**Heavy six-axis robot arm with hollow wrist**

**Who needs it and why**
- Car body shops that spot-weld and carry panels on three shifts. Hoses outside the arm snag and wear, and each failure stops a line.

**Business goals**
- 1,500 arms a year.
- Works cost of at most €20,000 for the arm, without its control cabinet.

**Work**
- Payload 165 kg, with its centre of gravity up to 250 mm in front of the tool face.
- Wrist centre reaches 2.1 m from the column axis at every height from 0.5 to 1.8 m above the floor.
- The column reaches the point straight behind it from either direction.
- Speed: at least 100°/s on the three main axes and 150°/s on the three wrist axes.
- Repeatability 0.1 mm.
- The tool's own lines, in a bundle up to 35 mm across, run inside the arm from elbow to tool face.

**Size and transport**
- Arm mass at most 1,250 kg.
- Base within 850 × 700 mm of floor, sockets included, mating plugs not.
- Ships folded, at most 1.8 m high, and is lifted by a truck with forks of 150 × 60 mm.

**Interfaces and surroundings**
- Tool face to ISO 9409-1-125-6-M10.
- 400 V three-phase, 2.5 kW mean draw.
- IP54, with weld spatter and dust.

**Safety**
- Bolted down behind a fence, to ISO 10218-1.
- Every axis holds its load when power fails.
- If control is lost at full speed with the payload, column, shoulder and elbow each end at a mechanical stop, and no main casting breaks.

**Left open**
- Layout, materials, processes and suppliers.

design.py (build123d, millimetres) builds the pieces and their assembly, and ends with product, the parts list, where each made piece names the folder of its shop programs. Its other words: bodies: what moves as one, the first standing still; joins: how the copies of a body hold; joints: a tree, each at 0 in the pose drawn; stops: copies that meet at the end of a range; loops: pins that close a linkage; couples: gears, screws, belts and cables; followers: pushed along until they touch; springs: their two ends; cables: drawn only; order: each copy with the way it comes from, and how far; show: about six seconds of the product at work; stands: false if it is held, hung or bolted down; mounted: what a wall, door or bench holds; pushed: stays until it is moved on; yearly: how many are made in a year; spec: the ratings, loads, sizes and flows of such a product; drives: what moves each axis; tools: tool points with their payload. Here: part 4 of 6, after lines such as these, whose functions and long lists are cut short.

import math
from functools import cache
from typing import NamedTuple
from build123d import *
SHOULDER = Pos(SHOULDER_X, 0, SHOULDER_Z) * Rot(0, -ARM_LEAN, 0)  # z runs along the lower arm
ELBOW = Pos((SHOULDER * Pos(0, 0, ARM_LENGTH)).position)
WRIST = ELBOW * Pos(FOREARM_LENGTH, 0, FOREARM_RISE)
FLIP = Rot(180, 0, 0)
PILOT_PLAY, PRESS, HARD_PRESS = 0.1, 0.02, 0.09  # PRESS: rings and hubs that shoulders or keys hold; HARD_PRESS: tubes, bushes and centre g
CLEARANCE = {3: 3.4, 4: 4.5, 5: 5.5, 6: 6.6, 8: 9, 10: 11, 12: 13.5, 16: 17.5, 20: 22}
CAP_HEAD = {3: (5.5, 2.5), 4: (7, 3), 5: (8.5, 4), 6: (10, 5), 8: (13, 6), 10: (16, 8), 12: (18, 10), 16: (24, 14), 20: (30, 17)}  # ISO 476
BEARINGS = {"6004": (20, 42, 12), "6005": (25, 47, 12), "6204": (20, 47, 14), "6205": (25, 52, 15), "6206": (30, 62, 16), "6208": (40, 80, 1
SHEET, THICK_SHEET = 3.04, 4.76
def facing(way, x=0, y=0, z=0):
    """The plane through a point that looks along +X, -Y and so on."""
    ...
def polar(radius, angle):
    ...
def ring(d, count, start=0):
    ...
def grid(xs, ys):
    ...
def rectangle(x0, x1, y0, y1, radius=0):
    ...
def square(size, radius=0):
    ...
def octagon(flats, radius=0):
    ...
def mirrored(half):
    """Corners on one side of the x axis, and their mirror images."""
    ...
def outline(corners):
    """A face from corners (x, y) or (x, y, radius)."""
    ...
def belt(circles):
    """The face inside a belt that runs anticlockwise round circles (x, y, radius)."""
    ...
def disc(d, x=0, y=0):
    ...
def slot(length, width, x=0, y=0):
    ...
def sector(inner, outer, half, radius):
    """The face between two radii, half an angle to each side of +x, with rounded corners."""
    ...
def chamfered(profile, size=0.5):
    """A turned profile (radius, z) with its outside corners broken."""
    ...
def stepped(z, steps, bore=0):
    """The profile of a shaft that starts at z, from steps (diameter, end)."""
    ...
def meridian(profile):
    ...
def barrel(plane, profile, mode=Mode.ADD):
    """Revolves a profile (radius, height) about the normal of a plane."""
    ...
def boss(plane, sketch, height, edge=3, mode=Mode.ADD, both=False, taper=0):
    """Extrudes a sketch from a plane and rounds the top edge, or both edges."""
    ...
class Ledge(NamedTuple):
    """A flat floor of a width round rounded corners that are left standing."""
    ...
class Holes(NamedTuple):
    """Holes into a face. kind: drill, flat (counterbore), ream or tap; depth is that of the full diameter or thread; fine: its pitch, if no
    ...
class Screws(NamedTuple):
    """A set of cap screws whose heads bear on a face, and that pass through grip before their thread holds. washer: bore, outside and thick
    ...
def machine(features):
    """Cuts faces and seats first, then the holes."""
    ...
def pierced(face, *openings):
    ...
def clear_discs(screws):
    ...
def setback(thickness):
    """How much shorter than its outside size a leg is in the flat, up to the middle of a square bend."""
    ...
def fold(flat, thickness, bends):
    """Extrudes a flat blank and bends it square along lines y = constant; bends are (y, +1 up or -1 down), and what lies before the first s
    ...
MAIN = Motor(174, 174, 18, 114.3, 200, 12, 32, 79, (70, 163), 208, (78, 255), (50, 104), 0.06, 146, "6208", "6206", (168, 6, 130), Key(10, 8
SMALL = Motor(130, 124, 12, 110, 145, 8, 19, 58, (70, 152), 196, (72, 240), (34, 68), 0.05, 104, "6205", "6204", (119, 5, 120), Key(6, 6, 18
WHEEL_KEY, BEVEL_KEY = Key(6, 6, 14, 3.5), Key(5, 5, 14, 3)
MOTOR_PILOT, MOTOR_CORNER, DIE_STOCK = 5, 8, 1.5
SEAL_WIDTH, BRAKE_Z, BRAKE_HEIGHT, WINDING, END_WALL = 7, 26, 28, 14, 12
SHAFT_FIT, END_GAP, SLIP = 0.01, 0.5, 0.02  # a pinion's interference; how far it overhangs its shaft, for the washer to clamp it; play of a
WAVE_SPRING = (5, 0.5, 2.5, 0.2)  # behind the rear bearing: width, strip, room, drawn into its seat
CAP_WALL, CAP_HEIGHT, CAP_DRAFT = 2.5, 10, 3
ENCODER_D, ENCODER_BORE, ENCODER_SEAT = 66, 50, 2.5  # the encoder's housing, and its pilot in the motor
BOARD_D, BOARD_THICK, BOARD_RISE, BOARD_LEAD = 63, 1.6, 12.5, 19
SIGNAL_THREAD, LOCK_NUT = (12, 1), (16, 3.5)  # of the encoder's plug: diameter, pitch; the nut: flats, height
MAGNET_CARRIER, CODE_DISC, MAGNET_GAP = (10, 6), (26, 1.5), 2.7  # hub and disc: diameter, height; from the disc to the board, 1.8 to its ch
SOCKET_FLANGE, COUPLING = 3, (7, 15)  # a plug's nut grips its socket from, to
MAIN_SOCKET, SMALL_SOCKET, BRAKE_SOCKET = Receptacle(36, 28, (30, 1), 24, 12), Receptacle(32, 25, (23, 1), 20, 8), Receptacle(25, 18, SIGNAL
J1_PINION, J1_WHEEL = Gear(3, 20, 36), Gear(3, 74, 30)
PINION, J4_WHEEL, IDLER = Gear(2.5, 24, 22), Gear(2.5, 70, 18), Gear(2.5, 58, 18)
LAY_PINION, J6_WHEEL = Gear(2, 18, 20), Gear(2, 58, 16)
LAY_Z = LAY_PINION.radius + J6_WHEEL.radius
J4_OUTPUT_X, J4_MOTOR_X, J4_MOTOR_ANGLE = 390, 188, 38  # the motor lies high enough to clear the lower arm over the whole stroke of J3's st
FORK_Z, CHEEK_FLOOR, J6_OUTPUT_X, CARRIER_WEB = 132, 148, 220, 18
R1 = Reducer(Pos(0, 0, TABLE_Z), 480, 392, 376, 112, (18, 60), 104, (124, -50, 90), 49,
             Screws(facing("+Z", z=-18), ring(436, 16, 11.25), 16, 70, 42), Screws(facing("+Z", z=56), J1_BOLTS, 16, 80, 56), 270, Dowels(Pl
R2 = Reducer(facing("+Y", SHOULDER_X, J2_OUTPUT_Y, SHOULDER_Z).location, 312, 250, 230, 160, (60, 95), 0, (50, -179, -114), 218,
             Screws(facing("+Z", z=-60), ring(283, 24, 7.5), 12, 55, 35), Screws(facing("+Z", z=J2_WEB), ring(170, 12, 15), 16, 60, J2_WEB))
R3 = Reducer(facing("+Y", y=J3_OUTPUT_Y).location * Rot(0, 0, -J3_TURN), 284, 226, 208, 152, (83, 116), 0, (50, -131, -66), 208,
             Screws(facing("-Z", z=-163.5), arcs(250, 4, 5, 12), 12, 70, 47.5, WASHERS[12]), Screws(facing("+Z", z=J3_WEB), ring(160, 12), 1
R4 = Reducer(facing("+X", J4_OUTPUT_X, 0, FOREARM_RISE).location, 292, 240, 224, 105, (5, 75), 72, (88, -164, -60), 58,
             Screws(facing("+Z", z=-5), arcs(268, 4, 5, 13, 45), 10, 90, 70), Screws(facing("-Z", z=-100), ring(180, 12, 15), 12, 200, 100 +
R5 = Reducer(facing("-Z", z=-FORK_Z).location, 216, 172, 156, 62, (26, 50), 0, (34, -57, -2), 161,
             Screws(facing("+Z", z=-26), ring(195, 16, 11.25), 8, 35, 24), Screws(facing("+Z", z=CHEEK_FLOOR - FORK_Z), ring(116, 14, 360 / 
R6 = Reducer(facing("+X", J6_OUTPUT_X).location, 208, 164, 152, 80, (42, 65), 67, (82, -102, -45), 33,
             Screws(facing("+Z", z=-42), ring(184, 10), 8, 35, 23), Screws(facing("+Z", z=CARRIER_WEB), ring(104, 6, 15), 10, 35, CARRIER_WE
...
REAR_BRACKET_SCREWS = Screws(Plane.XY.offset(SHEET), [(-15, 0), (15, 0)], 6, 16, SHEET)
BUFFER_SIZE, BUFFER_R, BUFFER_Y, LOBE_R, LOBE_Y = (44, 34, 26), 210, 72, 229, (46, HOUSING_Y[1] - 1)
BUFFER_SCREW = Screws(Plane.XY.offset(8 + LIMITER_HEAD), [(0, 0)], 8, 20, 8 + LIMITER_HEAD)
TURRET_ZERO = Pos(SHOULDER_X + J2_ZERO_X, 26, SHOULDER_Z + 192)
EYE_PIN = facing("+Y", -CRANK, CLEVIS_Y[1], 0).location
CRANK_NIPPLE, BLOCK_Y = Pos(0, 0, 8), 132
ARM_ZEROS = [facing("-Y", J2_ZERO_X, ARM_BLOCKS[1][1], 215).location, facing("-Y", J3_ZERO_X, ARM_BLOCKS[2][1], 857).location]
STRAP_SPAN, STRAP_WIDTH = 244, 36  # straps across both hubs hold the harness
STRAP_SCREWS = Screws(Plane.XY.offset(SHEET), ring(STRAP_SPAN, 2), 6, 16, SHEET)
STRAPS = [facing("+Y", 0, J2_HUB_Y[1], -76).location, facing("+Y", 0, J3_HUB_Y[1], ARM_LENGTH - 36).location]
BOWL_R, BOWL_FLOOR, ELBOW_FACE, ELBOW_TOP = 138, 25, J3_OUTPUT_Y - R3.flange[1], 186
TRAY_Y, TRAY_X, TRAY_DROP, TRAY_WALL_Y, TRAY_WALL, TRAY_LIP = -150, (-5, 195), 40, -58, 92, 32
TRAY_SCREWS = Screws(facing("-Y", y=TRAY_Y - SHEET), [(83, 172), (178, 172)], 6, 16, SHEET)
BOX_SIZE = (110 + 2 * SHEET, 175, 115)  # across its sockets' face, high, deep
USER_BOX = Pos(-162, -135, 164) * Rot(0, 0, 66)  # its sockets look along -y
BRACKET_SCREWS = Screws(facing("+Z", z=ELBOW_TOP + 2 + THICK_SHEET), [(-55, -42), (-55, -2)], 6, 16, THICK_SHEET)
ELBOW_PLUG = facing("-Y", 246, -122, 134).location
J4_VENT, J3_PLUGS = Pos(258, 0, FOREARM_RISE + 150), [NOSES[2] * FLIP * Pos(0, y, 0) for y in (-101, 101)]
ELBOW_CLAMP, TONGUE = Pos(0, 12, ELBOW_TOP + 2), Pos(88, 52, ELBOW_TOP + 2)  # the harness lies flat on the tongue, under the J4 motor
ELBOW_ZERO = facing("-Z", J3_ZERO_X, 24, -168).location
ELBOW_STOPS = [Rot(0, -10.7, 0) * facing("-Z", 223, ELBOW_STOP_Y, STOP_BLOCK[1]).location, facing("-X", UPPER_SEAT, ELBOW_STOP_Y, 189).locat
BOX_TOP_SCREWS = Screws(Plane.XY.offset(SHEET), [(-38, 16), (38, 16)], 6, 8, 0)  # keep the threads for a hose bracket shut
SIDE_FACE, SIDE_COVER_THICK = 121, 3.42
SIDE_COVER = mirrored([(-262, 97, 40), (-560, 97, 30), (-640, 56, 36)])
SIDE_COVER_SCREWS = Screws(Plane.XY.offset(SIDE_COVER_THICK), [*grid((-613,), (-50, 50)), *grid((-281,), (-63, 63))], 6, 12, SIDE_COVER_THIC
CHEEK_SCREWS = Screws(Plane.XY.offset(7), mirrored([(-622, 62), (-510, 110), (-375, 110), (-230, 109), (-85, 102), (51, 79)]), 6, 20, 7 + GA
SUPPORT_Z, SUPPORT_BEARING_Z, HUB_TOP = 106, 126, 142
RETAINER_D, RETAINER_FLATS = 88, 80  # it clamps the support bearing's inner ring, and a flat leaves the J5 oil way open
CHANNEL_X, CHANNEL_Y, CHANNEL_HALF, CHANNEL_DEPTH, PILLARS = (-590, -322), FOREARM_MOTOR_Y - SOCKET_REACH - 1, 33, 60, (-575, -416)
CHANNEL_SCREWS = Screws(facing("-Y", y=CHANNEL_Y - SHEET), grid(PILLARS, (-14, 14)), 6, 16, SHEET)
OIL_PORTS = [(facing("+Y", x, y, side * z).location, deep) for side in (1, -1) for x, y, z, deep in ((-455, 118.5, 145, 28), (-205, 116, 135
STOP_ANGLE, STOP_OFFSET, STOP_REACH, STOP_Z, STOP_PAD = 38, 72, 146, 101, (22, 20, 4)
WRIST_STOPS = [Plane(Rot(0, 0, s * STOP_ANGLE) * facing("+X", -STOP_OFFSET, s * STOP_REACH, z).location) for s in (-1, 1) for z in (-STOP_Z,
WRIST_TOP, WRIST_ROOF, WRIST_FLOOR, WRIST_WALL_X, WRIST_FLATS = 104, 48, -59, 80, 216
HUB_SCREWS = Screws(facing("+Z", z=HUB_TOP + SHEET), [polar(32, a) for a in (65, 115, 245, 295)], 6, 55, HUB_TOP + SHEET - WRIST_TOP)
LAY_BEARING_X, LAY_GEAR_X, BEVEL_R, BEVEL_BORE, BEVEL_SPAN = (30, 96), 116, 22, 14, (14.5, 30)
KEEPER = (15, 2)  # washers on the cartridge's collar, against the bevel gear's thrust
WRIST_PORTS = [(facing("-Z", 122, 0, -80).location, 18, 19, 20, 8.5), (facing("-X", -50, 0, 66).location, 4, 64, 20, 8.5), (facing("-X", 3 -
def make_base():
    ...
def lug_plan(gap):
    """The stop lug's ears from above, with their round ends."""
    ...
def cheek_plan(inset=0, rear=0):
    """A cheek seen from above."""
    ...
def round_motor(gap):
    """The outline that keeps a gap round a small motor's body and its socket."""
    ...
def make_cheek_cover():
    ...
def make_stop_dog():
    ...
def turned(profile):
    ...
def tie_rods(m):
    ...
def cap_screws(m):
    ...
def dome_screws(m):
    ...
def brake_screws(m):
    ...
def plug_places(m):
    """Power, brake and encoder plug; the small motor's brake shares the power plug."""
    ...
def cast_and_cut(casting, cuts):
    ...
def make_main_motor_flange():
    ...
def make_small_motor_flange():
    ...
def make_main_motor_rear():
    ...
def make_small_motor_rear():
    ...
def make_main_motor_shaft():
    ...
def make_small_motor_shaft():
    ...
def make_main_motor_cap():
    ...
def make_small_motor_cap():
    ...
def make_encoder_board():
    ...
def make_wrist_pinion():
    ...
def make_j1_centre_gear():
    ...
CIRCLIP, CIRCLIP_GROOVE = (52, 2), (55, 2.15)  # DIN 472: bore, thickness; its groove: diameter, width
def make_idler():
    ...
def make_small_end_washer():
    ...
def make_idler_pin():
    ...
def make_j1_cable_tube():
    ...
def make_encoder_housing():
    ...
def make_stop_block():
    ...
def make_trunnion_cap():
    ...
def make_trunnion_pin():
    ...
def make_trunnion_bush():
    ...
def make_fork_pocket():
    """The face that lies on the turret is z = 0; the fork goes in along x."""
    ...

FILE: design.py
STOP_TUBE_CUTS = [Holes("hole for the screw's head", facing("+Z", z=STOP_TUBE[0]), STOP_TUBE_SCREW.points, CAP_HEAD[STOP_TUBE_SCREW.d][0] + 2, STOP_TUBE[1] + 0.5), STOP_TUBE_SCREW.clear_from_behind("screw hole")]


def make_stop_tube():
    """It lies on z = 0 and stands against its cheek at x = 0. The hole for the screw's head starts the first fold"""
    side, wall, corner, length = STOP_TUBE
    with BuildPart() as tube:
        extrude(facing("+X", z=side / 2) * pierced(*(outline(square(side - 2 * w, corner - w)) for w in (0, wall))), length)
        machine(STOP_TUBE_CUTS)
    return tube.part


class Socket(NamedTuple):
    """A heavy-duty rectangular connector in its bulkhead housing."""

    width: float
    length: float
    cutout: tuple
    pitch: tuple  # of its four screws
    screw: float
    height: float


# Sizes 24 B, 10 B and 10 A to EN 175301-801
POWER_SOCKET, SIGNAL_SOCKET, USER_SOCKET = Socket(43, 140, (35, 112), (32, 130), 4, 29), Socket(43, 93, (35, 65), (32, 83), 4, 29), Socket(29.5, 81, (24, 57), (17.5, 70), 3, 26)
PANEL_SOCKETS = [(POWER_SOCKET, -158, 104), (SIGNAL_SOCKET, -92, 78)]
USER_SOCKETS, AIR_FITTINGS, AIR_HOLE = [(156, 70), (212, 70)], [(140, 160), (205, 160)], 17
BATTERY_AT, BATTERY_BOX, BATTERY_LID, CELL = (-4, 92), 76, (104, 128, 12), (33, 61.5)
BATTERY_SCREWS = Screws(Plane.XY.offset(4), [(-45, 0), (45, 0)], 4, 8, 4)
HOLDER_SCREWS = Screws(Plane.XY.offset(2), [(0, -46), (0, 46)], 4, 6, 2)
BOX_SOCKETS, BOX_FITTINGS = [(-24, -38), (24, -38)], [(-20, 62), (20, 62)]

BOX_EARTH_SCREW = Screws(Plane.XY, [(46, 50)], 4, 6, 0)
BOX_POSTS, GROMMET = grid((-34, 34), (-72, 72)), (35, 8, 42)  # grommet: hole, three bores, outside
GROMMET_WAYS, BACK_SOCKET = ring(15, 3, 210), (-24, -38)


def socket_screws(socket, x=0, y=0):
    across, along = socket.pitch
    return Screws(Plane.XY.offset(4), grid((x - across / 2, x + across / 2), (y - along / 2, y + along / 2)), socket.screw, 8, 4)


def socket_cutout(socket, x, y):
    return Pos(x, y) * outline(rectangle(-socket.cutout[0] / 2, socket.cutout[0] / 2, -socket.cutout[1] / 2, socket.cutout[1] / 2, 2))


class Blank(NamedTuple):
    """A piece of sheet: its flat, its bends, the threads that are cut after, and a tick that is engraved on x = 0, from y to y."""

    flat: Face
    thickness: float
    bends: tuple = ()
    threads: tuple = ()
    tick: tuple = ()


def guard_blank():
    """The top edge of the guard is level, and folds back to the turret."""
    line = 716 - setback(SHEET)
    top = line + 26 - setback(SHEET)
    return Blank(pierced(outline([(-292, 402, 4), (-134, 402, 4), (-120, 690), (-120, top, 3), (-200, top, 3), (-200, 700), (-294, 484, 30)]), *clear_discs(GUARD_SCREWS)), SHEET, ((line, -1),))


def tray_blank():
    """From the skirt, whose top is y = 0, over the shelf and up the wall to the lip."""
    back = setback(SHEET)
    first = -back
    second = first + TRAY_WALL_Y - TRAY_Y + 2 * SHEET - 2 * back
    third = second + TRAY_WALL - 2 * back
    (x0, x1), end, skirt = TRAY_X, third + TRAY_LIP - back, ELBOW_TOP + SHEET
    corners = [(x0, -TRAY_DROP, 24), (x1, -TRAY_DROP, 3), (x1, end, 3), (x0, end, 3), (x0, third - 12), (x0 + 30, third - 14, 5), (x0 + 30, second + 14, 5), (x0, second + 12)]
    return Blank(pierced(outline(corners), *(disc(CLEARANCE[6], x, z - skirt) for x, z in TRAY_SCREWS.points)), SHEET, ((first, -1), (second, 1), (third, 1)))


def box_body_blank():
    """Socket face, far side and back of the user box, seen from outside; x runs down the box."""
    (width, height, deep), back = BOX_SIZE, setback(SHEET)
    first = width / 2 - back
    second = first + deep - 2 * back
    side = lambda depth: first - back + depth
    holes = [*(Rot(0, 0, 90) * socket_cutout(USER_SOCKET, x, y) for x, y in BOX_SOCKETS), *(disc(AIR_HOLE, -y, x) for x, y in BOX_FITTINGS),
             *(disc(CLEARANCE[6], z, side(deep / 2 + d)) for d, z in BOX_POSTS), disc(GROMMET[0], 40, side(deep / 2)),
             Rot(0, 0, 90) * socket_cutout(USER_SOCKET, second - back + width / 2 - BACK_SOCKET[0], BACK_SOCKET[1])]
    threads = [Holes("socket threads", Plane.XY.offset(SHEET), [(-v, u) for x, y in BOX_SOCKETS for u, v in socket_screws(USER_SOCKET, x, y).points], USER_SOCKET.screw, SHEET + 1.5, "tap"),
               Holes("earth thread", Plane.XY.offset(SHEET), [(-y, x) for x, y in BOX_EARTH_SCREW.points], BOX_EARTH_SCREW.d, SHEET + 1.5, "tap"),
               Holes("socket threads", facing("-Z", z=SHEET - deep), [(-v, -u) for u, v in socket_screws(USER_SOCKET, *BACK_SOCKET).points], USER_SOCKET.screw, SHEET + 1.5, "tap")]
    flat = outline(rectangle(SHEET + 0.5 - height / 2, height / 2 - SHEET - 0.5, SHEET + 0.5 - width / 2, second - back + width - SHEET - 0.5, 2))
    return Blank(pierced(flat, *holes), SHEET, ((first, -1), (second, -1)), threads)


def box_cover_blank():
    """Top, near side and bottom of the user box, starting with the top. A bead of sealant closes its seams with the body"""
    (width, height, deep), back = BOX_SIZE, setback(SHEET)
    first = width - back
    second = first + height - 2 * back
    return Blank(pierced(outline(rectangle(-deep / 2, deep / 2, 0, second - back + width, 2)), *(disc(CLEARANCE[6], d, (first + second) / 2 + z) for d, z in BOX_POSTS)), SHEET, ((first, -1), (second, -1)),
                 [BOX_TOP_SCREWS.tapped(depth=SHEET + 2)])


def bracket_blank():
    """In the user box's frame: x along its depth, y away from its far side. The upstand shares the screws of the box's upper posts."""
    feet = [(USER_BOX.inverse() * p).position for p in BRACKET_SCREWS.places()]
    rise, back = BOX_POSTS[1][1] + USER_BOX.position.Z - ELBOW_TOP - 2, setback(THICK_SHEET)
    holes = [*(disc(CLEARANCE[6], p.Y, BOX_SIZE[0] / 2 - p.X) for p in feet), *(disc(CLEARANCE[6], d, rise - 2 * back) for d, z in BOX_POSTS if z > 0)]
    return Blank(pierced(outline([(-74, -76, 10), (-56, -134, 10), (-24, -128, 10), (46, -20, 10), (46, rise + 12 - 2 * back, 6), (-46, rise + 12 - 2 * back, 6), (-46, -24, 10)]), *holes), THICK_SHEET, ((-back, 1),))


def cap_gasket_blank(m):
    return Blank(pierced(outline(octagon(m.body - 2, MOTOR_CORNER)), disc(ENCODER_D + 2), *clear_discs(cap_screws(m)), *clear_discs(dome_screws(m))), GASKET_FREE)


def clamp_blank():
    line = 22 - setback(SHEET)
    top = line + 62 - setback(SHEET)
    return Blank(pierced(outline(rectangle(-26, 26, -14, top, 4)), *clear_discs(CLAMP_SCREWS), *(slot(5, 12, x, top - 16) for x in (-17, 17))), SHEET, ((line, 1),))


def lug_blank():
    """The top of its ears is y = 0. They are cut long, and milled to the slot."""
    end, neck, drop = LUG_SLOT[0] / 2 + 1, LUG_NECK[0] / 2, LUG_NECK[1]
    apex = drop + neck / math.tan(math.radians(LUG_FLANK))
    return Blank(outline([(end, 0), (-end, 0), (-end, -LUG_EAR), (-neck, -LUG_EAR, 2), (-neck, -drop, 4), (0, -apex, LUG_NOSE_R), (neck, -drop, 4), (neck, -LUG_EAR, 2), (end, -LUG_EAR)]), LUG_THICK)


LUG_CUTS = [Ledge("ends of the ears", facing("+Y", 0, -LUG_EAR - 0.5, LUG_THICK / 2), lug_plan(0), 20, LUG_EAR + 0.5), LUG_SCREWS.clear_from_behind()]


def channel_blank():
    """Lower leg, web and upper leg; each leg has slots for cable ties."""
    back = setback(SHEET)
    first = CHANNEL_DEPTH - back
    second = first + 2 * CHANNEL_HALF - 2 * back
    end = second + first
    slots = [slot(14, 5, x, y) for x in (-562, -462) for y in (8, 40, end - 40, end - 8)]
    return Blank(pierced(outline(rectangle(*CHANNEL_X, 0, end, 8)), *slots, *(disc(CLEARANCE[6], x, (first + second) / 2 + z) for x, z in CHANNEL_SCREWS.points)), SHEET, ((first, 1), (second, 1)))


def panel_gasket_blank():
    half, sill, lintel = PANEL_OPENING
    windows = [outline(rectangle(x0, x1, sill, lintel, 4)) for x0, x1 in ((-half, -PANEL_SPLIT - PANEL_RIB / 2 + 3), (-PANEL_SPLIT + PANEL_RIB / 2 - 3, half))]
    return Blank(pierced(outline(rectangle(6 - BASE_HALF, BASE_HALF - 6, *PANEL_Z, 4)), *windows, *clear_discs(MAIN_PANEL_SCREWS), *clear_discs(USER_PANEL_SCREWS)), GASKET_FREE)


def side_blank(thickness, *openings):
    return Blank(pierced(outline(rectangle(2 - SIDE_HALF, SIDE_HALF - 2, 8, SIDE_TOP - 5, 5)), *openings, *clear_discs(SIDE_SCREWS)), thickness)


def panel_blank(x0, x1, screws, openings, d, threads):
    return Blank(pierced(outline(rectangle(x0, x1, *PANEL_Z, 4)), *clear_discs(screws), *openings), THICK_SHEET, (), [Holes("threads", screws.face, threads, d, THICK_SHEET + 1.5, "tap")])


BLANKS = {
    "main panel": lambda: panel_blank(6 - BASE_HALF, -PANEL_SPLIT - 0.5, MAIN_PANEL_SCREWS, [*(socket_cutout(*s) for s in PANEL_SOCKETS), Pos(*BATTERY_AT) * outline(square(BATTERY_BOX + 1, 6))],
                                      POWER_SOCKET.screw, [*(p for s in PANEL_SOCKETS for p in socket_screws(*s).points), *((BATTERY_AT[0] + x, BATTERY_AT[1] + y) for x, y in BATTERY_SCREWS.points + HOLDER_SCREWS.points)]),
    "user panel": lambda: panel_blank(-PANEL_SPLIT + 0.5, BASE_HALF - 6, USER_PANEL_SCREWS, [*(socket_cutout(USER_SOCKET, *p) for p in USER_SOCKETS), *(disc(AIR_HOLE, *p) for p in AIR_FITTINGS)],
                                      USER_SOCKET.screw, [q for p in USER_SOCKETS for q in socket_screws(USER_SOCKET, *p).points]),
    "panel gasket": panel_gasket_blank,
    "side plate": lambda: side_blank(SHEET),
    "side gasket": lambda: side_blank(GASKET_FREE, outline(SIDE_OPENING)),
    "mark plate": lambda: Blank(pierced(outline(rectangle(-22, 22, -12, 84, 2)), *clear_discs(MARK_SCREWS)), THICK_SHEET, tick=(60, 83)),
    "zero plate": lambda: Blank(pierced(outline(rectangle(-ZERO_PLATE[0] / 2, ZERO_PLATE[0] / 2, -ZERO_PLATE[1] / 2, ZERO_PLATE[1] / 2, 2)), *clear_discs(ZERO_SCREWS)), ZERO_PLATE[2], tick=(1 - ZERO_PLATE[1] / 2, ZERO_PLATE[1] / 2 - 1)),
    "rear bracket": lambda: Blank(pierced(outline([(-30, -12, 4), (28, -12, 4), (38, 31, 6), (81, 31, 4), (81, 68, 4), (24, 68, 4), (8, 20, 6), (-30, 20, 4)]), *clear_discs(REAR_BRACKET_SCREWS), *(slot(12, 5, 60, y) for y in (40, 59))), SHEET),
    "cable strap": lambda: Blank(pierced(slot(STRAP_SPAN + 24, STRAP_WIDTH), *clear_discs(STRAP_SCREWS), *(slot(5, 14, x) for x in (-20, 32, 84))), SHEET),
    "cable tongue": lambda: Blank(pierced(outline([(-26, -14, 4), (26, -14, 4), (52, 30, 10), (52, 96, 10), (-54, 96, 10), (-54, 30, 10)]), *clear_discs(CLAMP_SCREWS), *(slot(5, 14, x, 70) for x in (-47, 44))), SHEET),
    "bundle channel": channel_blank,
    "cable plate": lambda: Blank(pierced(outline([(-146, 510, 4), (124, 510, 4), (136, 603, 4), (-146, 603, 4)]), *clear_discs(PLATE_SCREWS), *(slot(5, 14, x, 540) for x in (-30, 30, 92, 116))), SHEET),
    "balancer cover": lambda: Blank(pierced(disc(134), *clear_discs(CAN_COVER_SCREWS)), SHEET, (), [WARNING_SCREWS.moved(Pos(0, 0, SHEET)).tapped("warning plate threads", SHEET + 1.5)]),
    "warning plate": lambda: Blank(pierced(outline(rectangle(-WARNING_PLATE[0] / 2, WARNING_PLATE[0] / 2, -WARNING_PLATE[1] / 2, WARNING_PLATE[1] / 2, 3)), *clear_discs(WARNING_SCREWS)), WARNING_PLATE[2]),
    "bearing retainer": lambda: Blank(pierced((disc(RETAINER_D) & Rot(0, 0, OIL_WAY_ANGLE) * outline(rectangle(-RETAINER_FLATS / 2, RETAINER_FLATS / 2, -RETAINER_D, RETAINER_D))).face(), disc(42), *clear_discs(HUB_SCREWS)), SHEET),
    "side cover": lambda: Blank(pierced(outline(SIDE_COVER), *clear_discs(SIDE_COVER_SCREWS)), SIDE_COVER_THICK),
    "cheek gasket": lambda: Blank(pierced(cheek_plan(0.5), cheek_plan(19), *clear_discs(CHEEK_SCREWS)), GASKET_FREE),
    "main cap gasket": lambda: cap_gasket_blank(MAIN),
    "small cap gasket": lambda: cap_gasket_blank(SMALL),
    "stop pad": lambda: Blank(outline(rectangle(-STOP_PAD[0] / 2, STOP_PAD[0] / 2, -STOP_PAD[1] / 2, STOP_PAD[1] / 2, 2)), STOP_PAD[2]),
    "stop lug": lug_blank,
    "dog keeper": lambda: Blank(pierced(sector(DOG_KEEPER_R, TRACK_WALL_R, DOG_KEEPER_HALF, 4), *clear_discs(DOG_KEEPER_SCREWS)), DOG_KEEPER_THICK),
    "cable guard": guard_blank,
    "elbow tray": tray_blank,
    "box body": box_body_blank,
    "box cover": box_cover_blank,
    "box bracket": bracket_blank,
    "cable clamp": clamp_blank,
}


def sheet_piece(name):
    blank = BLANKS[name]()
    with BuildPart() as piece:
        fold(blank.flat, blank.thickness, blank.bends)
        machine(blank.threads)
        if blank.tick:
            extrude(Plane.XY.offset(blank.thickness) * outline(rectangle(-TICK[0] / 2, TICK[0] / 2, *blank.tick)), -TICK[1], mode=Mode.SUBTRACT)
    return piece.part


def make_main_panel():
    return sheet_piece("main panel")


def make_user_panel():
    return sheet_piece("user panel")


def make_side_plate():
    return sheet_piece("side plate")


def make_mark_plate():
    return sheet_piece("mark plate")


def make_cable_plate():
    return sheet_piece("cable plate")


def make_bearing_retainer():
    return sheet_piece("bearing retainer")


def make_balancer_cover():
    return sheet_piece("balancer cover")


def make_warning_plate():
    return sheet_piece("warning plate")


def make_side_cover():
    return sheet_piece("side cover")


def make_cheek_gasket():
    return sheet_piece("cheek gasket")


def make_main_cap_gasket():
    return sheet_piece("main cap gasket")


def make_small_cap_gasket():
    return sheet_piece("small cap gasket")


def make_cable_guard():
    return sheet_piece("cable guard")


def make_elbow_tray():
    return sheet_piece("elbow tray")


def make_box_body():
    return sheet_piece("box body")


def make_box_cover():
    return sheet_piece("box cover")


def make_box_bracket():
    return sheet_piece("box bracket")


def make_cable_clamp():
    return sheet_piece("cable clamp")


def make_panel_gasket():
    return sheet_piece("panel gasket")


def make_side_gasket():
    return sheet_piece("side gasket")


def make_zero_plate():
    return sheet_piece("zero plate")


def make_rear_bracket():
    return sheet_piece("rear bracket")


def make_cable_strap():
    return sheet_piece("cable strap")


def make_cable_tongue():
    return sheet_piece("cable tongue")


def make_bundle_channel():
    return sheet_piece("bundle channel")


def make_battery_lid():
    width, length, high = BATTERY_LID
    with BuildPart() as lid:
        extrude(outline(rectangle(-width / 2, width / 2, -length / 2, length / 2, 14)), high, taper=8)
        extrude(outline(rectangle(CAP_WALL - width / 2, width / 2 - CAP_WALL, CAP_WALL - length / 2, length / 2 - CAP_WALL, 14 - CAP_WALL)), high - CAP_WALL, taper=8, mode=Mode.SUBTRACT)
        for x, _ in BATTERY_SCREWS.points:
            barrel(facing("+Z", x), [(0, 0), (5.6, 0), (6, high - 1), (0, high - 1)])
            barrel(facing("+Z", x), [(0, -1), (2.25, -1), (2.35, 4), (3.8, 4), (4.1, high + 1), (0, high + 1)], Mode.SUBTRACT)
    return lid.part


def make_buffer():
    length, width, high = BUFFER_SIZE
    with BuildPart() as buffer:
        extrude(outline(rectangle(-length / 2, length / 2, -width / 2, width / 2, 4)), high, taper=3)
        seat = BUFFER_SCREW.grip - LIMITER_HEAD
        barrel(Plane.XY, [(0, -1), (5.5, -1), (5.7, seat), (9, seat), (9.4, high + 1), (0, high + 1)], Mode.SUBTRACT)
    return buffer.part


def make_stop_lug():
    with BuildPart() as lug:
        add(sheet_piece("stop lug"))
        machine(LUG_CUTS)
    return lug.part


def make_dog_keeper():
    return sheet_piece("dog keeper")


def make_stop_pad():
    return sheet_piece("stop pad")


# ================================================================ bought parts
@cache
def cap_screw(d, length):
    head, key = CAP_HEAD[d]
    with BuildPart() as screw:
        revolve(meridian([(0, -length), (d / 2 - 0.5, -length), (d / 2, 0.5 - length), (d / 2, 0), (head / 2, 0), (head / 2, 0.9 * d), (head / 2 - 0.09 * d, d), (0, d)]), Axis.Z)
        extrude(facing("+Z", z=0.45 * d) * outline(ring(key / math.cos(math.pi / 6), 6)), d, mode=Mode.SUBTRACT)
    return screw.part


def set_screw(d, length):
    with BuildPart() as screw:
        revolve(meridian(chamfered(stepped(-length, [(d, 0)]), d / 8)), Axis.Z)
        extrude(hexagon(d / 2), -2 * d / 3, mode=Mode.SUBTRACT)
    return screw.part


def screwed(screws, *frames):
    return [place * cap_screw(screws.d, screws.length) for frame in frames or [Location()] for place in screws.places(frame)]


def revolved(profile):
    with BuildPart() as part:
        revolve(meridian(profile), Axis.Z)
    return part.part


def washered(screws, frame):
    bore, outside, thick = screws.washer
    washer = revolved(stepped(0, [(outside, thick)], bore))
    return [place * Pos(0, 0, -thick) * washer for place in screws.places(frame)]


def dowelled(dowels, frame):
    pin = cast_and_cut(revolved(chamfered(stepped(0, [(dowels.d, dowels.length)]), dowels.d / 10)), dowels.pull_thread())
    return [frame * dowels.face.location * Pos(x, y, dowels.out - dowels.length) * pin for x, y in dowels.points]


def circlip():
    """As it sits in its groove, with an eye on each side of its gap."""
    outside, eyes = CIRCLIP_GROOVE[0], mirrored([polar(CIRCLIP_GROOVE[0] / 2 - 3.5, 21)])
    with BuildPart() as clip:
        extrude(pierced(disc(outside), disc(outside - 7.4, 1)), CIRCLIP[1])
        extrude([disc(6.4, x, y) for x, y in eyes], CIRCLIP[1])
        extrude([outline([(0, 0), polar(outside, -15), polar(outside, 15)])], CIRCLIP[1], mode=Mode.SUBTRACT)
        extrude([disc(2.5, x, y) for x, y in eyes], CIRCLIP[1], mode=Mode.SUBTRACT)
    return clip.part


def grease_nipple():
    thread, length, flats, overall = NIPPLE
    top = overall - length
    with BuildPart() as nipple:
        revolve(meridian([(0, -length), (thread / 2, -length), (thread / 2, 3), (2.5, 3), (2.4, top - 4), (3.25, top - 2.5), (2, top), (0, top)]), Axis.Z)
        extrude(hexagon(flats), 3)
    return nipple.part


@cache
def wave_spring(m):
    """Four waves on the rear bearing's outer ring; their crests are drawn flat"""
    (width, strip, room, into), outside = WAVE_SPRING, BEARINGS[m.rear][1] - 1
    mean, rise = (outside - width) / 2, room + into - strip
    half = [(-1.5, rise), (1.5, rise), (0.71 * mean - 1.5, 0), (0.71 * mean + 1.5, 0), (mean, rise), (outside, rise)]
    under = [*((-x, z) for x, z in half[:1:-1]), *half]
    with BuildPart() as spring:
        extrude(Plane.XZ * outline([*under, *((x, z + strip) for x, z in under[::-1])]), outside, both=True)
        extrude(pierced(disc(outside), disc(outside - 2 * width)), room + into, mode=Mode.INTERSECT)
    return spring.part


@cache
def bearing_ring(number, outer):
    bore, outside, width = BEARINGS[number]
    middle = bore + 0.32 * (outside - bore)
    return revolved(chamfered(stepped(0, [(outside, width)], middle + 0.1) if outer else stepped(0, [(middle, width)], bore)))


@cache
def floating_ring(number, outer):
    """A bearing whose outer ring only its balls hold endwise. They are drawn as a collar on the inner ring"""
    bore, outside, width = BEARINGS[number]
    middle, play = bore + 0.32 * (outside - bore), 0.05 * outer
    race = stepped(0, [(middle + 2 * play, width / 4 - play), (middle + 6 + 2 * play, 3 * width / 4 + play), (middle + 2 * play, width)])[1:-1]
    return revolved(chamfered([*race, *(((outside if outer else bore) / 2, z) for z in (width, 0))]))


@cache
def shaft_seal(bore, outside, width):
    return revolved([(bore / 2, 0), (outside / 2, 0), (outside / 2, width), (outside / 2 - 2, width), (outside / 2 - 2, 2), (bore / 2 + 2, 2), (bore / 2 + 2, width - 1), (bore / 2, width - 1)])


@cache
def o_ring(bore, cord):
    with BuildPart() as seal:
        Torus((bore + cord) / 2, cord / 2)
    return seal.part


def case_ring(reducer):
    """The O-ring round a reducer's pilot, in the reducer's frame."""
    return Pos(0, 0, -reducer.flange[1] - 6) * o_ring(reducer.body - 2 * ORING_GROOVE[1], ORING_CORD)


def face_ring(bore):
    """An O-ring in a groove below the face z = 0."""
    return Pos(0, 0, -FACE_GROOVE[1] / 2) * o_ring(bore, FACE_CORD)


def well_ring():
    """An O-ring as it lies round a motor in the forearm, behind its flange."""
    path = outline(round_motor(1.6)).outer_wire()
    with BuildPart() as seal:
        sweep(Plane(path @ 0, z_dir=path % 0) * disc(FACE_CORD), path)
    return seal.part


def sleeved(screws, frame):
    """Headed steel sleeves that take the screws' force past plastic or rubber."""
    sleeve = revolved(stepped(-screws.grip, [(screws.d + 2.9, -LIMITER_HEAD), (2 * screws.d + 1, 0)], CLEARANCE[screws.d]))
    return [place * sleeve for place in screws.places(frame)]


@cache
def parallel_key(key):
    with BuildPart() as part:
        extrude(slot(key.width, key.length), key.height)
    return part.part


def keyed(key, d, z):
    return Location(key.seat(d, z).floor) * parallel_key(key)


def pin_ring(r):
    """Where a reducer's ring of pins stands in from its case: radius, from z, to z."""
    return r.output / 2 - 8, -0.55 * r.length, -0.8 * r.length


def reducer_case(r):
    (near, far), (inner, top, low), bore = r.flange, pin_ring(r), r.output / 2 + 0.05
    groove = [(r.body / 2 - depth, -far - 6 + s * ORING_GROOVE[0] / 2) for depth, s in ((0, -1), (ORING_GROOVE[1], -1), (ORING_GROOVE[1], 1), (0, 1))] if r is not R6 else []
    rim = r.d / 2 + (12 if r is R6 else 0)
    collar = [(r.body / 2, -near), (r.body / 2, -8), (bore, -8)] if near > 8 else [(bore, -near)]
    with BuildPart() as case:
        floor = [(bore, 4 - r.length), (J5_OIL_INLET / 2, 4 - r.length), (J5_OIL_INLET / 2, -r.length)] if r is R5 else [(bore, -r.length)]
        turned([*floor, (r.body / 2, -r.length), *groove, (r.body / 2, -far), (rim, -far), (rim, -near), *collar, (bore, top), (inner, top), (inner, low), (bore, low)])
        if r is R6:
            extrude(outline(octagon(r.d, 20)), -r.length, mode=Mode.INTERSECT)
        machine([r.case_screws.tapped() if r is R3 else r.case_screws.clear()._replace(kind="flat")])
    return case.part


def sleeve_collar(r):
    """The collar that keeps the input in the reducer: from z, to z."""
    middle = (max(r.sleeve[1], -r.length) + min(r.sleeve[2], 0)) / 2 - (8 if r is R1 else 0)
    return middle - 3, middle + 3


def reducer_output(r):
    (inner, top, low), (d, start, end), (z0, z1) = pin_ring(r), r.sleeve, sleeve_collar(r)
    sleeve_room = [(d + 0.1, z0 - 0.05), (d + 6.1, z1 + 0.05), (d + 0.1, end + 3)]
    gear_room = [(d + 2 * INPUT_ROOM, start + INPUT_HUB + INPUT_ROOM), (INPUT_TEETH + 1, end + MAIN.end_screw + INPUT_ROOM)]
    with BuildPart() as output:
        back = (5 if r is R5 else 1) - r.length
        turned([(r.bore / 2, back), (r.output / 2, back), (r.output / 2, low - 0.05), (inner - 0.05, low - 0.05), (inner - 0.05, top + 0.05), (r.output / 2, top + 0.05), (r.output / 2, 0), (r.bore / 2, 0)])
        revolve(meridian(stepped(min(start, -r.length), gear_room if r is R2 or r is R3 else sleeve_room)), Axis.Z, mode=Mode.SUBTRACT)
        if r.face_ring:
            width, depth = FACE_GROOVE  # the ring is stretched on the groove's inner wall, which holds it there
            revolve(meridian(stepped(-depth, [(r.face_ring + 2 * width, 0)], r.face_ring)), Axis.Z, mode=Mode.SUBTRACT)
        machine([r.output_screws.sunk(4), r.output_screws.clear()] if r is R4 else [r.output_screws.tapped()])
        machine([*([r.dowels.behind()] if r.dowels else []), *([J5_OIL_WAY._replace(face=Plane.XY, depth=r.length)] if r is R5 else [])])
    return output.part


def wheel_seat(r):
    """The centre gear's seat on a hollow reducer's input: diameter, from z, to z."""
    d, start, end = r.sleeve
    return (d - 4, end - J1_WHEEL.width, end) if r is R1 else (d - 2, start, start + (J4_WHEEL if r is R4 else J6_WHEEL).width)


def reducer_input(r):
    (d, start, end), (z0, z1) = r.sleeve, sleeve_collar(r)
    steps = [(d, z0), (d + 6, z1), (d, end)]
    with BuildPart() as sleeve:
        if r.bore:
            seat, a, b = wheel_seat(r)
            turned(stepped(start, [*steps[:2], (d, a), (seat + HARD_PRESS, b)] if r is R1 else [(seat + HARD_PRESS, b), *steps], r.bore))
            machine([WHEEL_KEY.seat(seat, (a + b) / 2)])
        else:
            turned(stepped(start, steps))
            for sketch in (disc(SMALL.shaft + SHAFT_FIT + SLIP), SMALL.key.way(SMALL.shaft)):
                extrude(facing("-Z", z=end) * sketch, PINION.width + 4, mode=Mode.SUBTRACT)
    return sleeve.part


def input_gear(r):
    d, start, end = r.sleeve
    seat = start + J1_PINION.width
    with BuildPart() as gear:
        turned([(MAIN.shaft / 2, seat), (MAIN.shaft / 2, start), *stepped(start, [(d, start + INPUT_HUB), (INPUT_TEETH, end)], CLEARANCE[MAIN.end_screw])[1:], (CLEARANCE[MAIN.end_screw] / 2, seat)])
        extrude(facing("+Z", z=start) * MAIN.key.way(MAIN.shaft), seat - start, mode=Mode.SUBTRACT)
    return gear.part


@cache
def stator(m):
    (start, end), bore = m.stator, m.rotor[1] + 2
    with BuildPart() as part:
        extrude(facing("+Z", z=start) * pierced(outline(octagon(m.body, MOTOR_CORNER)), disc(bore), *clear_discs(tie_rods(m))), end - start)
        for face in (facing("-Z", z=start), facing("+Z", z=end)):
            barrel(face, [(bore / 2 + 2, 0), (m.room / 2 + 1.5, 0), (m.room / 2 + 1.5, 3), (m.room / 2 - 4, 3), (m.room / 2 - 4, WINDING, 5), (bore / 2 + 2, WINDING, 5)])
    return part.part


@cache
def rotor_magnets(m):
    return revolved(chamfered(stepped(m.stator[0] + 1, [(m.rotor[1], m.stator[1])], m.rotor[0])))


def brake_hub_profile(m, play=0):
    bore = BEARINGS[m.front][0] + 4
    return stepped(BRAKE_Z + 1 - 4 * play, [(bore + 14 + play, BRAKE_Z + 6 - play / 2), (m.room - 44 + play, BRAKE_Z + 10 + play / 2), (bore + 14 + play, BRAKE_Z + BRAKE_HEIGHT + play)], 0 if play else bore)


@cache
def brake_disc(m):
    return revolved(brake_hub_profile(m))


@cache
def brake_coil(m):
    with BuildPart() as coil_body:
        turned(stepped(BRAKE_Z, [(m.room - 10, BRAKE_Z + BRAKE_HEIGHT)]))
        revolve(meridian(brake_hub_profile(m, 0.4)), Axis.Z, mode=Mode.SUBTRACT)
        machine([brake_screws(m).sunk(6), brake_screws(m).clear()])
    return coil_body.part


@cache
def motor_socket(s):
    with BuildPart() as socket:
        extrude(pierced(outline(square(s.size, 3.5)), *clear_discs(s.screws)), SOCKET_FLANGE)
        revolve(meridian(stepped(-s.tail, [(s.hole - 1, 0), (s.thread[0], COUPLING[1])])), Axis.Z)
    return socket.part


def plug_profile(s, steps):
    """A plug's outside, from steps, over the thread of its socket."""
    return chamfered([(0, COUPLING[1]), (s.thread[0] / 2, COUPLING[1]), (s.thread[0] / 2, COUPLING[0]), *stepped(COUPLING[0], steps)[1:]])


@cache
def angled_plug(s, d, high, tail):
    """Its lead leaves toward -y."""
    with BuildPart() as plug:
        revolve(meridian(plug_profile(s, [(d + 2, 0.6 * high), (d - 2, high + d / 2)])), Axis.Z)
        barrel(facing("-Y", z=high), chamfered(stepped(0, [(d - 6, 0.45 * tail), (d - 1, 0.75 * tail), (d - 9, tail)])))
    return plug.part


@cache
def straight_plug(thread, grip, d, high):
    return revolved(chamfered(stepped(-grip, [(thread, 0), (d, 0.3 * high), (d + 2, 0.65 * high), (d - 3, high)])))


def bevel_gear():
    """The apex of its pitch cone is the origin."""
    toe, back = BEVEL_SPAN
    with BuildPart() as gear:
        revolve(meridian([(BEVEL_BORE / 2, toe), (toe - 0.2, toe), (BEVEL_R - 0.2, BEVEL_R), (BEVEL_R - 3, BEVEL_R + 3), (13, BEVEL_R + 3), (13, back), (BEVEL_BORE / 2, back)]), Axis.Z)
        extrude(BEVEL_KEY.way(BEVEL_BORE), back, mode=Mode.SUBTRACT)
    return gear.part


@cache
def panel_socket(s):
    with BuildPart() as socket:
        extrude(pierced(outline(rectangle(-s.width / 2, s.width / 2, -s.length / 2, s.length / 2, 5)), *clear_discs(socket_screws(s))), 4)
        (w, h), back = s.cutout, Plane.XY.offset(-12)
        boss(Plane.XY, outline(rectangle(-w / 2 - 2, w / 2 + 2, -h / 2 - 2, h / 2 + 2, 5)), s.height, 1.5)
        extrude(back * outline(rectangle(1 - w / 2, w / 2 - 1, 1 - h / 2, h / 2 - 1, 2)), 12)
        extrude(Plane.XY.offset(s.height - 12) * outline(rectangle(2 - w / 2, w / 2 - 2, 2 - h / 2, h / 2 - 2, 3)), 13, mode=Mode.SUBTRACT)
        with Locations(*((x, y, s.height - 8) for x in (-w / 5, w / 5) for y in range(int(10 - h / 2), int(h / 2 - 6), 10))):
            Cylinder(1.3, 9)
        # Locking levers
        for x, y in grid((-w / 2 - 3.5, w / 2 + 3.5), (-h / 2 + 8, h / 2 - 8)):
            extrude(facing("+X", x, y, 16) * slot(26, 12), 1.5, both=True)
    return socket.part


def grommet():
    hole, bore, outside = GROMMET
    with BuildPart() as part:
        revolve(meridian(stepped(-SHEET - 2, [(outside, -SHEET), (hole, 0), (outside, 2)])), Axis.Z)
        extrude([disc(bore, x, y) for x, y in GROMMET_WAYS], 10, both=True, mode=Mode.SUBTRACT)
    return part.part


def hexagon(flats):
    return outline(ring(flats / math.cos(math.pi / 6), 6))


def air_fitting():
    with BuildPart() as fitting:
        extrude(hexagon(22), 20)
        revolve(meridian(stepped(-13, [(16, 0), (20, 26)])), Axis.Z)
        revolve(meridian(stepped(-14, [(8, 12), (14, 27)])), Axis.Z, mode=Mode.SUBTRACT)
    return fitting.part


def thin_nut(d, flats, height):
    with BuildPart() as nut:
        extrude(pierced(hexagon(flats), disc(d)), height)
    return nut.part


def earth_lug():
    """Its lead leaves toward +y."""
    with BuildPart() as lug:
        extrude(pierced(belt([(0, 0, 6), (0, 11, 3)]), disc(6.4)), EARTH_SCREW.grip)
        barrel(facing("+Y", z=3.2), stepped(9, [(6, 20)]))
    return lug.part


POST_LENGTH = BOX_SIZE[0] - 2 * SHEET


def spacer_post():
    with BuildPart() as post:
        extrude(hexagon(10), POST_LENGTH)
        for face in (facing("-Z"), facing("+Z", z=POST_LENGTH)):
            extrude(face * disc(6), -16, mode=Mode.SUBTRACT)
    return post.part


def eyebolt():
    with BuildPart() as bolt:
        revolve(meridian([(0, -27), (8, -27), (8, 0), (17.5, 0), (17.5, 5), (12, 12), (0, 12)]), Axis.Z)
        with Locations(facing("-Y", z=33)):
            Torus(24.5, 7)
    return bolt.part


CELL_PITCH, BRIDGE = 36, (50, 14, 0.3)  # a bridge in the lid joins two cells
CELL_TOP = BATTERY_LID[2] - CAP_WALL - BRIDGE[2]
CELL_FLOOR, CELL_POINTS = CELL_TOP - CELL[1], grid(*[(-CELL_PITCH / 2, CELL_PITCH / 2)] * 2)
CELL_PLACES = [Pos(x, y, CELL_FLOOR) if x * y > 0 else Pos(x, y, CELL_TOP) * FLIP for x, y in CELL_POINTS]


def cell_bridge():
    with BuildPart() as bridge:
        extrude(slot(*BRIDGE[:2]), BRIDGE[2])
    return bridge.part


def battery_holder():
    with BuildPart() as holder:
        extrude(pierced(outline(rectangle(-BATTERY_BOX / 2, BATTERY_BOX / 2, -53, 53, 6)), *clear_discs(HOLDER_SCREWS)), 2)
        extrude(outline(square(BATTERY_BOX, 6)), CELL_FLOOR - 3)
        extrude([Pos(x, y, CELL_FLOOR) * disc(CELL[0] + 1.6) for x, y in CELL_POINTS], CELL[1], mode=Mode.SUBTRACT)
    return holder.part

# ================================================================ places
LINKS = [Location(), Location(), ELBOW, ELBOW, WRIST, WRIST]  # the frame of the link that carries each motor
NOSE_AT = [link * nose for link, nose in zip(LINKS, NOSES)]
MAIN_AT, SMALL_AT = [n * FLIP for n in NOSE_AT[:3]], [n * FLIP for n in NOSE_AT[3:]]
REDUCERS = [R1, R2, R3, R4, R5, R6]
REDUCER_AT = [link * r.frame for link, r in zip(LINKS, REDUCERS)]


def train(side, motor_x, count):
    """The places of a cheek's idlers, and of the shaft on the J5 axis, with their teeth in mesh."""
    motor_y = FOREARM_MOTOR_Y * (1 if count == 3 else -1)
    gear, at, phase, places = PINION, (motor_x, motor_y), -math.copysign(90, motor_y), []
    for follower, x in [*((IDLER, x) for x in reversed(IDLER_X[:count])), (PINION, 0)]:
        phase = follower.phase(gear, phase, math.degrees(math.atan2(-at[1], x - at[0])))
        gear, at = follower, (x, 0)
        places.insert(0, WRIST * side * Pos(x, 0, 0) * Rot(0, 0, phase))
    return places


(J5_SHAFT, *J5_IDLERS), (CROSS_SHAFT, *J6_IDLERS) = train(FLIP, J5_MOTOR_X, 2), train(Location(), J6_MOTOR_X, 3)
IDLER_AT = [WRIST * seat * Pos(0, 0, IDLER_BOSS_Z) for seat in IDLER_SEATS]
LAY_SHAFT = WRIST * facing("+X", z=LAY_Z).location
INPUT_AT = [
    REDUCER_AT[0] * Rot(0, 0, J1_WHEEL.phase(J1_PINION, 180, 90)),
    REDUCER_AT[1] * Rot(0, 0, 90),
    REDUCER_AT[2],
    REDUCER_AT[3] * Rot(0, 0, J4_WHEEL.phase(PINION, 0, 180 + J4_MOTOR_ANGLE)),
    J5_SHAFT * Pos(0, 0, FORK_Z),
    REDUCER_AT[5] * Rot(0, 0, J6_WHEEL.phase(LAY_PINION, 0, -90)),
]
HOLLOW = (0, 3, 5)
PINION_ENDS = [*(n * Pos(0, 0, SMALL.out) for n in NOSE_AT[3:]), J5_SHAFT * Pos(0, 0, SHAFT_END), CROSS_SHAFT * Pos(0, 0, SHAFT_END)]
J1_PINION_END = NOSE_AT[0] * Pos(0, 0, MAIN.out)
SHAFT_BEARINGS = [WRIST * FLIP * Pos(0, 0, CHEEK_FLOOR - 12), WRIST * Pos(0, 0, WRIST_TOP + 2), WRIST * Pos(0, 0, HUB_TOP - 12)]
LAY_BEARINGS = [LAY_SHAFT * Pos(0, 0, x) for x in LAY_BEARING_X]
ENCODER_AT = [at * Pos(0, 0, m.end) for at, m in zip(MAIN_AT + SMALL_AT, MOTORS)]
BOARD_AT = [place * Pos(0, 0, BOARD_RISE) * FLIP for place in ENCODER_AT]
POWER_PLUG_AT = [at * plug_places(MAIN)[0] * Rot(0, 0, turn) for at, turn in zip(MAIN_AT, (0, -90, -45))]
BRAKE_PLUG_AT = [at * plug_places(MAIN)[1] * Rot(0, 0, turn) for at, turn in zip(MAIN_AT, (-90, -90, 180))]
SMALL_PLUG_AT = [at * plug_places(SMALL)[0] for at in SMALL_AT]
MAIN_SOCKET_AT, BRAKE_SOCKET_AT = ([at * plug_places(MAIN)[k] for at in MAIN_AT] for k in (0, 1))
SMALL_CAP_AT = [SMALL_AT[0] * Rot(0, 0, 180), *SMALL_AT[1:]]  # J4's cap is turned round, which keeps its plug out of the lower arm's way
ENCODER_PLUG_AT = [at * plug_places(m)[2] for at, m in zip(MAIN_AT + SMALL_CAP_AT, MOTORS)]
PANEL_AT, BOX_AT = PANEL.location, ELBOW * USER_BOX
PANEL_FACE, BOX_FACE = PANEL_AT * Pos(0, 0, THICK_SHEET), BOX_AT * facing("-Y", y=-BOX_SIZE[2] / 2).location
BOX_HOLE = BOX_AT * facing("+X", BOX_SIZE[0] / 2, 0, -40).location
BATTERY = PANEL_FACE * Pos(*BATTERY_AT)
POWER_SOCKET_AT, SIGNAL_SOCKET_AT = (PANEL_FACE * Pos(x, y) for _, x, y in PANEL_SOCKETS)
USER_SOCKET_AT = [PANEL_FACE * Pos(*p) for p in USER_SOCKETS] + [BOX_FACE * Pos(*p) for p in BOX_SOCKETS] + [BOX_AT * facing("+Y", BACK_SOCKET[0], BOX_SIZE[2] / 2, BACK_SOCKET[1]).location]
FITTING_AT = [PANEL_FACE * Pos(*p) for p in AIR_FITTINGS] + [BOX_FACE * Pos(*p) for p in BOX_FITTINGS]
CLAMP_AT = [*CLAMPS, BASE_CLAMP, ELBOW * ELBOW_CLAMP]
BOX_COVER_AT, STRAP_AT = BOX_AT * Pos(BOX_SIZE[0] / 2, 0, BOX_SIZE[1] / 2 - SHEET) * Rot(0, 0, 90), [SHOULDER * p for p in STRAPS]
ZERO_AT = [TURRET_ZERO, *(SHOULDER * p for p in ARM_ZEROS), ELBOW * ELBOW_ZERO]
STOP_PAD_AT, STOP_BLOCK_AT = [WRIST * face.location for face in WRIST_STOPS], [ELBOW * place for place in ELBOW_STOPS]
POST_SCREWS = [  # far side low, far side through the bracket, near side
    Screws(facing("+X", BOX_SIZE[0] / 2), [p for p in BOX_POSTS if p[1] < 0], 6, 12, SHEET),
    Screws(facing("+X", BOX_SIZE[0] / 2 + THICK_SHEET), [p for p in BOX_POSTS if p[1] > 0], 6, 16, SHEET + THICK_SHEET),
    Screws(facing("-X", -BOX_SIZE[0] / 2), BOX_POSTS, 6, 12, SHEET),
]
PISTON_AT = BALANCER * Pos(0, 0, PISTON_Z)
PISTON_SCREW = Screws(facing("-Z", z=-PISTON_THICK), [(0, 0)], 20, 50, PISTON_THICK + 4)
EYE_AT = BALANCER * Plane((0, 0, ROD_LINE.length), (0, 0, 1), (0, 1, 0)).location
LID_AT = BALANCER * Pos(0, 0, CAN_FRONT)
WARNING_AT = [LID_AT * WARNING_SEAT, BALANCER * CAN_COVER * Pos(0, 0, SHEET)]
GREASE_PLUG = Screws(Plane.XY.offset(SEALING_RING[1]), [(0, 0)], 10, 12, SEALING_RING[1])
NIPPLE_AT = [*(place * TRUNNION_NIPPLE for place in TRUNNIONS), SHOULDER * EYE_PIN * CRANK_NIPPLE, LID_AT * LID_NIPPLE]
# Every gear room has a way in and a way out. J1 to J4 run in grease. The wrist runs in gear oil: the J5 reducer shares the lower cheek's, the J6 room the upper's.
PLUG_AT = [J1_PLUG, J2_PLUG, J2_INLET, BASE_PLUG, *(ELBOW * p for p in (ELBOW_PLUG, J4_VENT, *J3_PLUGS)), *(WRIST * port[0] for port in WRIST_PORTS + OIL_PORTS)]
BEVEL_AT = [CROSS_SHAFT * Pos(0, 0, LAY_Z), LAY_SHAFT]

if __name__ == "__main__":
    main_flange, main_rear, main_shaft, main_cap = make_main_motor_flange(), make_main_motor_rear(), make_main_motor_shaft(), make_main_motor_cap()
    small_flange, small_rear, small_shaft, small_cap = make_small_motor_flange(), make_small_motor_rear(), make_small_motor_shaft(), make_small_motor_cap()
    main_gasket, small_gasket = make_main_cap_gasket(), make_small_cap_gasket()
    board, pinion, idler, idler_pin, small_washer = make_encoder_board(), make_wrist_pinion(), make_idler(), make_idler_pin(), make_small_end_washer()
    side_plate, fork_pocket, clamp, stop_pad = make_side_plate(), make_fork_pocket(), make_cable_clamp(), make_stop_pad()
    trunnion_cap, trunnion_pin, trunnion_bush = make_trunnion_cap(), make_trunnion_pin(), make_trunnion_bush()
    cheek_cover, cheek_gasket, side_cover, retainer = make_cheek_cover(), make_cheek_gasket(), make_side_cover(), make_bearing_retainer()
    magnet, cell, bevel, lifting_eye = revolved(stepped(-6, [(6, 0), (MAGNET_CARRIER[0], MAGNET_CARRIER[1] - CODE_DISC[1]), (CODE_DISC[0], MAGNET_CARRIER[1])])), revolved(stepped(0, [(CELL[0], CELL[1] - 1.5), (9, CELL[1])])), bevel_gear(), eyebolt()
    nipple, fitting, nut, post = grease_nipple(), air_fitting(), thin_nut(16, 24, 8), spacer_post()
    side_gasket, zero_plate, strap, buffer, encoder_housing = make_side_gasket(), make_zero_plate(), make_cable_strap(), make_buffer(), make_encoder_housing()
    small_plug = revolved(plug_profile(SMALL_SOCKET, [(28, 25), (23, 38)]))
    lock_nut, bridge, cord, clip = thin_nut(SIGNAL_THREAD[0], *LOCK_NUT), cell_bridge(), well_ring(), circlip()
    stop_block, stop_tube, warning_plate, jack_screw = make_stop_block(), make_stop_tube(), make_warning_plate(), set_screw(JACK_SCREWS.d, JACK_SCREWS.length)
    sealing_ring, keeper = revolved(stepped(0, [SEALING_RING], 10.2)), revolved(stepped(-KEEPER[1], [(KEEPER[0], 0)], 5.3))

    assembly = Compound(children=[
        Location() * make_base(),  # Base-1
        *[Pos(x, y, ANCHOR_Z) * Rot(0, 0, 70 if x > 0 else 0) * lifting_eye for x, y in EYEBOLTS],  # Eyebolt
        *[place * side_plate for place in SIDE_PLATES],  # Side plate
        *[place * Pos(0, 0, -GASKET) * side_gasket for place in SIDE_PLATES],  # Side gasket
        *screwed(SIDE_SCREWS, *SIDE_PLATES),  # Side plate screw
        MARK_PLATE * make_mark_plate(),  # Mark plate-1
        *screwed(MARK_SCREWS, MARK_PLATE),  # Mark plate screw
        TRACK * make_stop_dog(),  # Stop dog-1
        DOG_KEEPER * make_dog_keeper(),  # Dog keeper-1
        *screwed(DOG_KEEPER_SCREWS, DOG_KEEPER),  # Dog keeper screw
        *[place * stop_tube for place in STOP_TUBES.values()],  # Stop tube
        *screwed(STOP_TUBE_SCREW, *STOP_TUBES.values()),  # Stop tube screw
        STOP_LUG * make_stop_lug(),  # Stop lug-1
        *screwed(LUG_SCREWS, STOP_LUG),  # Stop lug screw
        *[place * stop_block for place in STOP_BLOCK_AT],  # Stop block
        *screwed(STOP_SCREW, *STOP_BLOCK_AT),  # Stop block screw
        *[place * zero_plate for place in ZERO_AT],  # Zero plate
        *screwed(ZERO_SCREWS, *ZERO_AT),  # Zero plate screw
        PANEL_AT * make_main_panel(),  # Main panel-1
        PANEL_AT * make_user_panel(),  # User panel-1
        PANEL_AT * Pos(0, 0, -GASKET) * make_panel_gasket(),  # Panel gasket-1
        *screwed(MAIN_PANEL_SCREWS, PANEL_AT) + screwed(USER_PANEL_SCREWS, PANEL_AT),  # Panel screw
        POWER_SOCKET_AT * panel_socket(POWER_SOCKET),  # Power socket-1
        SIGNAL_SOCKET_AT * panel_socket(SIGNAL_SOCKET),  # Signal socket-1
        *screwed(socket_screws(POWER_SOCKET), POWER_SOCKET_AT) + screwed(socket_screws(SIGNAL_SOCKET), SIGNAL_SOCKET_AT),  # Socket screw
        *[place * panel_socket(USER_SOCKET) for place in USER_SOCKET_AT],  # User socket
        *screwed(socket_screws(USER_SOCKET), *USER_SOCKET_AT),  # User socket screw
        EARTH * Rot(0, 0, 180) * earth_lug(),  # Earth lug-1
        *screwed(EARTH_SCREW, EARTH),  # Earth screw
        *screwed(SIDE_PAD_SCREW),  # Side pad screw
        *[place * fitting for place in FITTING_AT],  # Air fitting
        *[place * Pos(0, 0, -sheet) * FLIP * nut for place, sheet in zip(FITTING_AT, [THICK_SHEET] * 2 + [SHEET] * 2)],  # Fitting nut
        BATTERY * battery_holder(),  # Battery holder-1
        *screwed(HOLDER_SCREWS, BATTERY),  # Battery holder screw
        *[BATTERY * place * cell for place in CELL_PLACES],  # Cell
        BATTERY * make_battery_lid(),  # Battery lid-1
        *[BATTERY * Pos(0, side * CELL_PITCH / 2, CELL_TOP) * bridge for side in (-1, 1)],  # Cell bridge
        *screwed(BATTERY_SCREWS, BATTERY),  # Battery lid screw

        REDUCER_AT[0] * reducer_case(R1),  # J1 reducer case-1
        REDUCER_AT[0] * reducer_output(R1),  # J1 reducer output-1
        INPUT_AT[0] * reducer_input(R1),  # J1 reducer input-1
        REDUCER_AT[0] * case_ring(R1),  # J1 O-ring-1
        REDUCER_AT[0] * face_ring(R1.face_ring),  # J1 face O-ring-1
        *screwed(R1.case_screws, REDUCER_AT[0]),  # J1 case screw
        *screwed(R1.output_screws, REDUCER_AT[0]),  # J1 output screw
        *dowelled(R1.dowels, REDUCER_AT[0]),  # J1 dowel
        INPUT_AT[0] * Pos(0, 0, wheel_seat(R1)[1]) * make_j1_centre_gear(),  # J1 centre gear-1
        *[INPUT_AT[k] * keyed(WHEEL_KEY, d, (a + b) / 2) for k in HOLLOW for d, a, b in [wheel_seat(REDUCERS[k])]],  # Centre gear key
        Location() * make_j1_cable_tube(),  # J1 cable tube-1
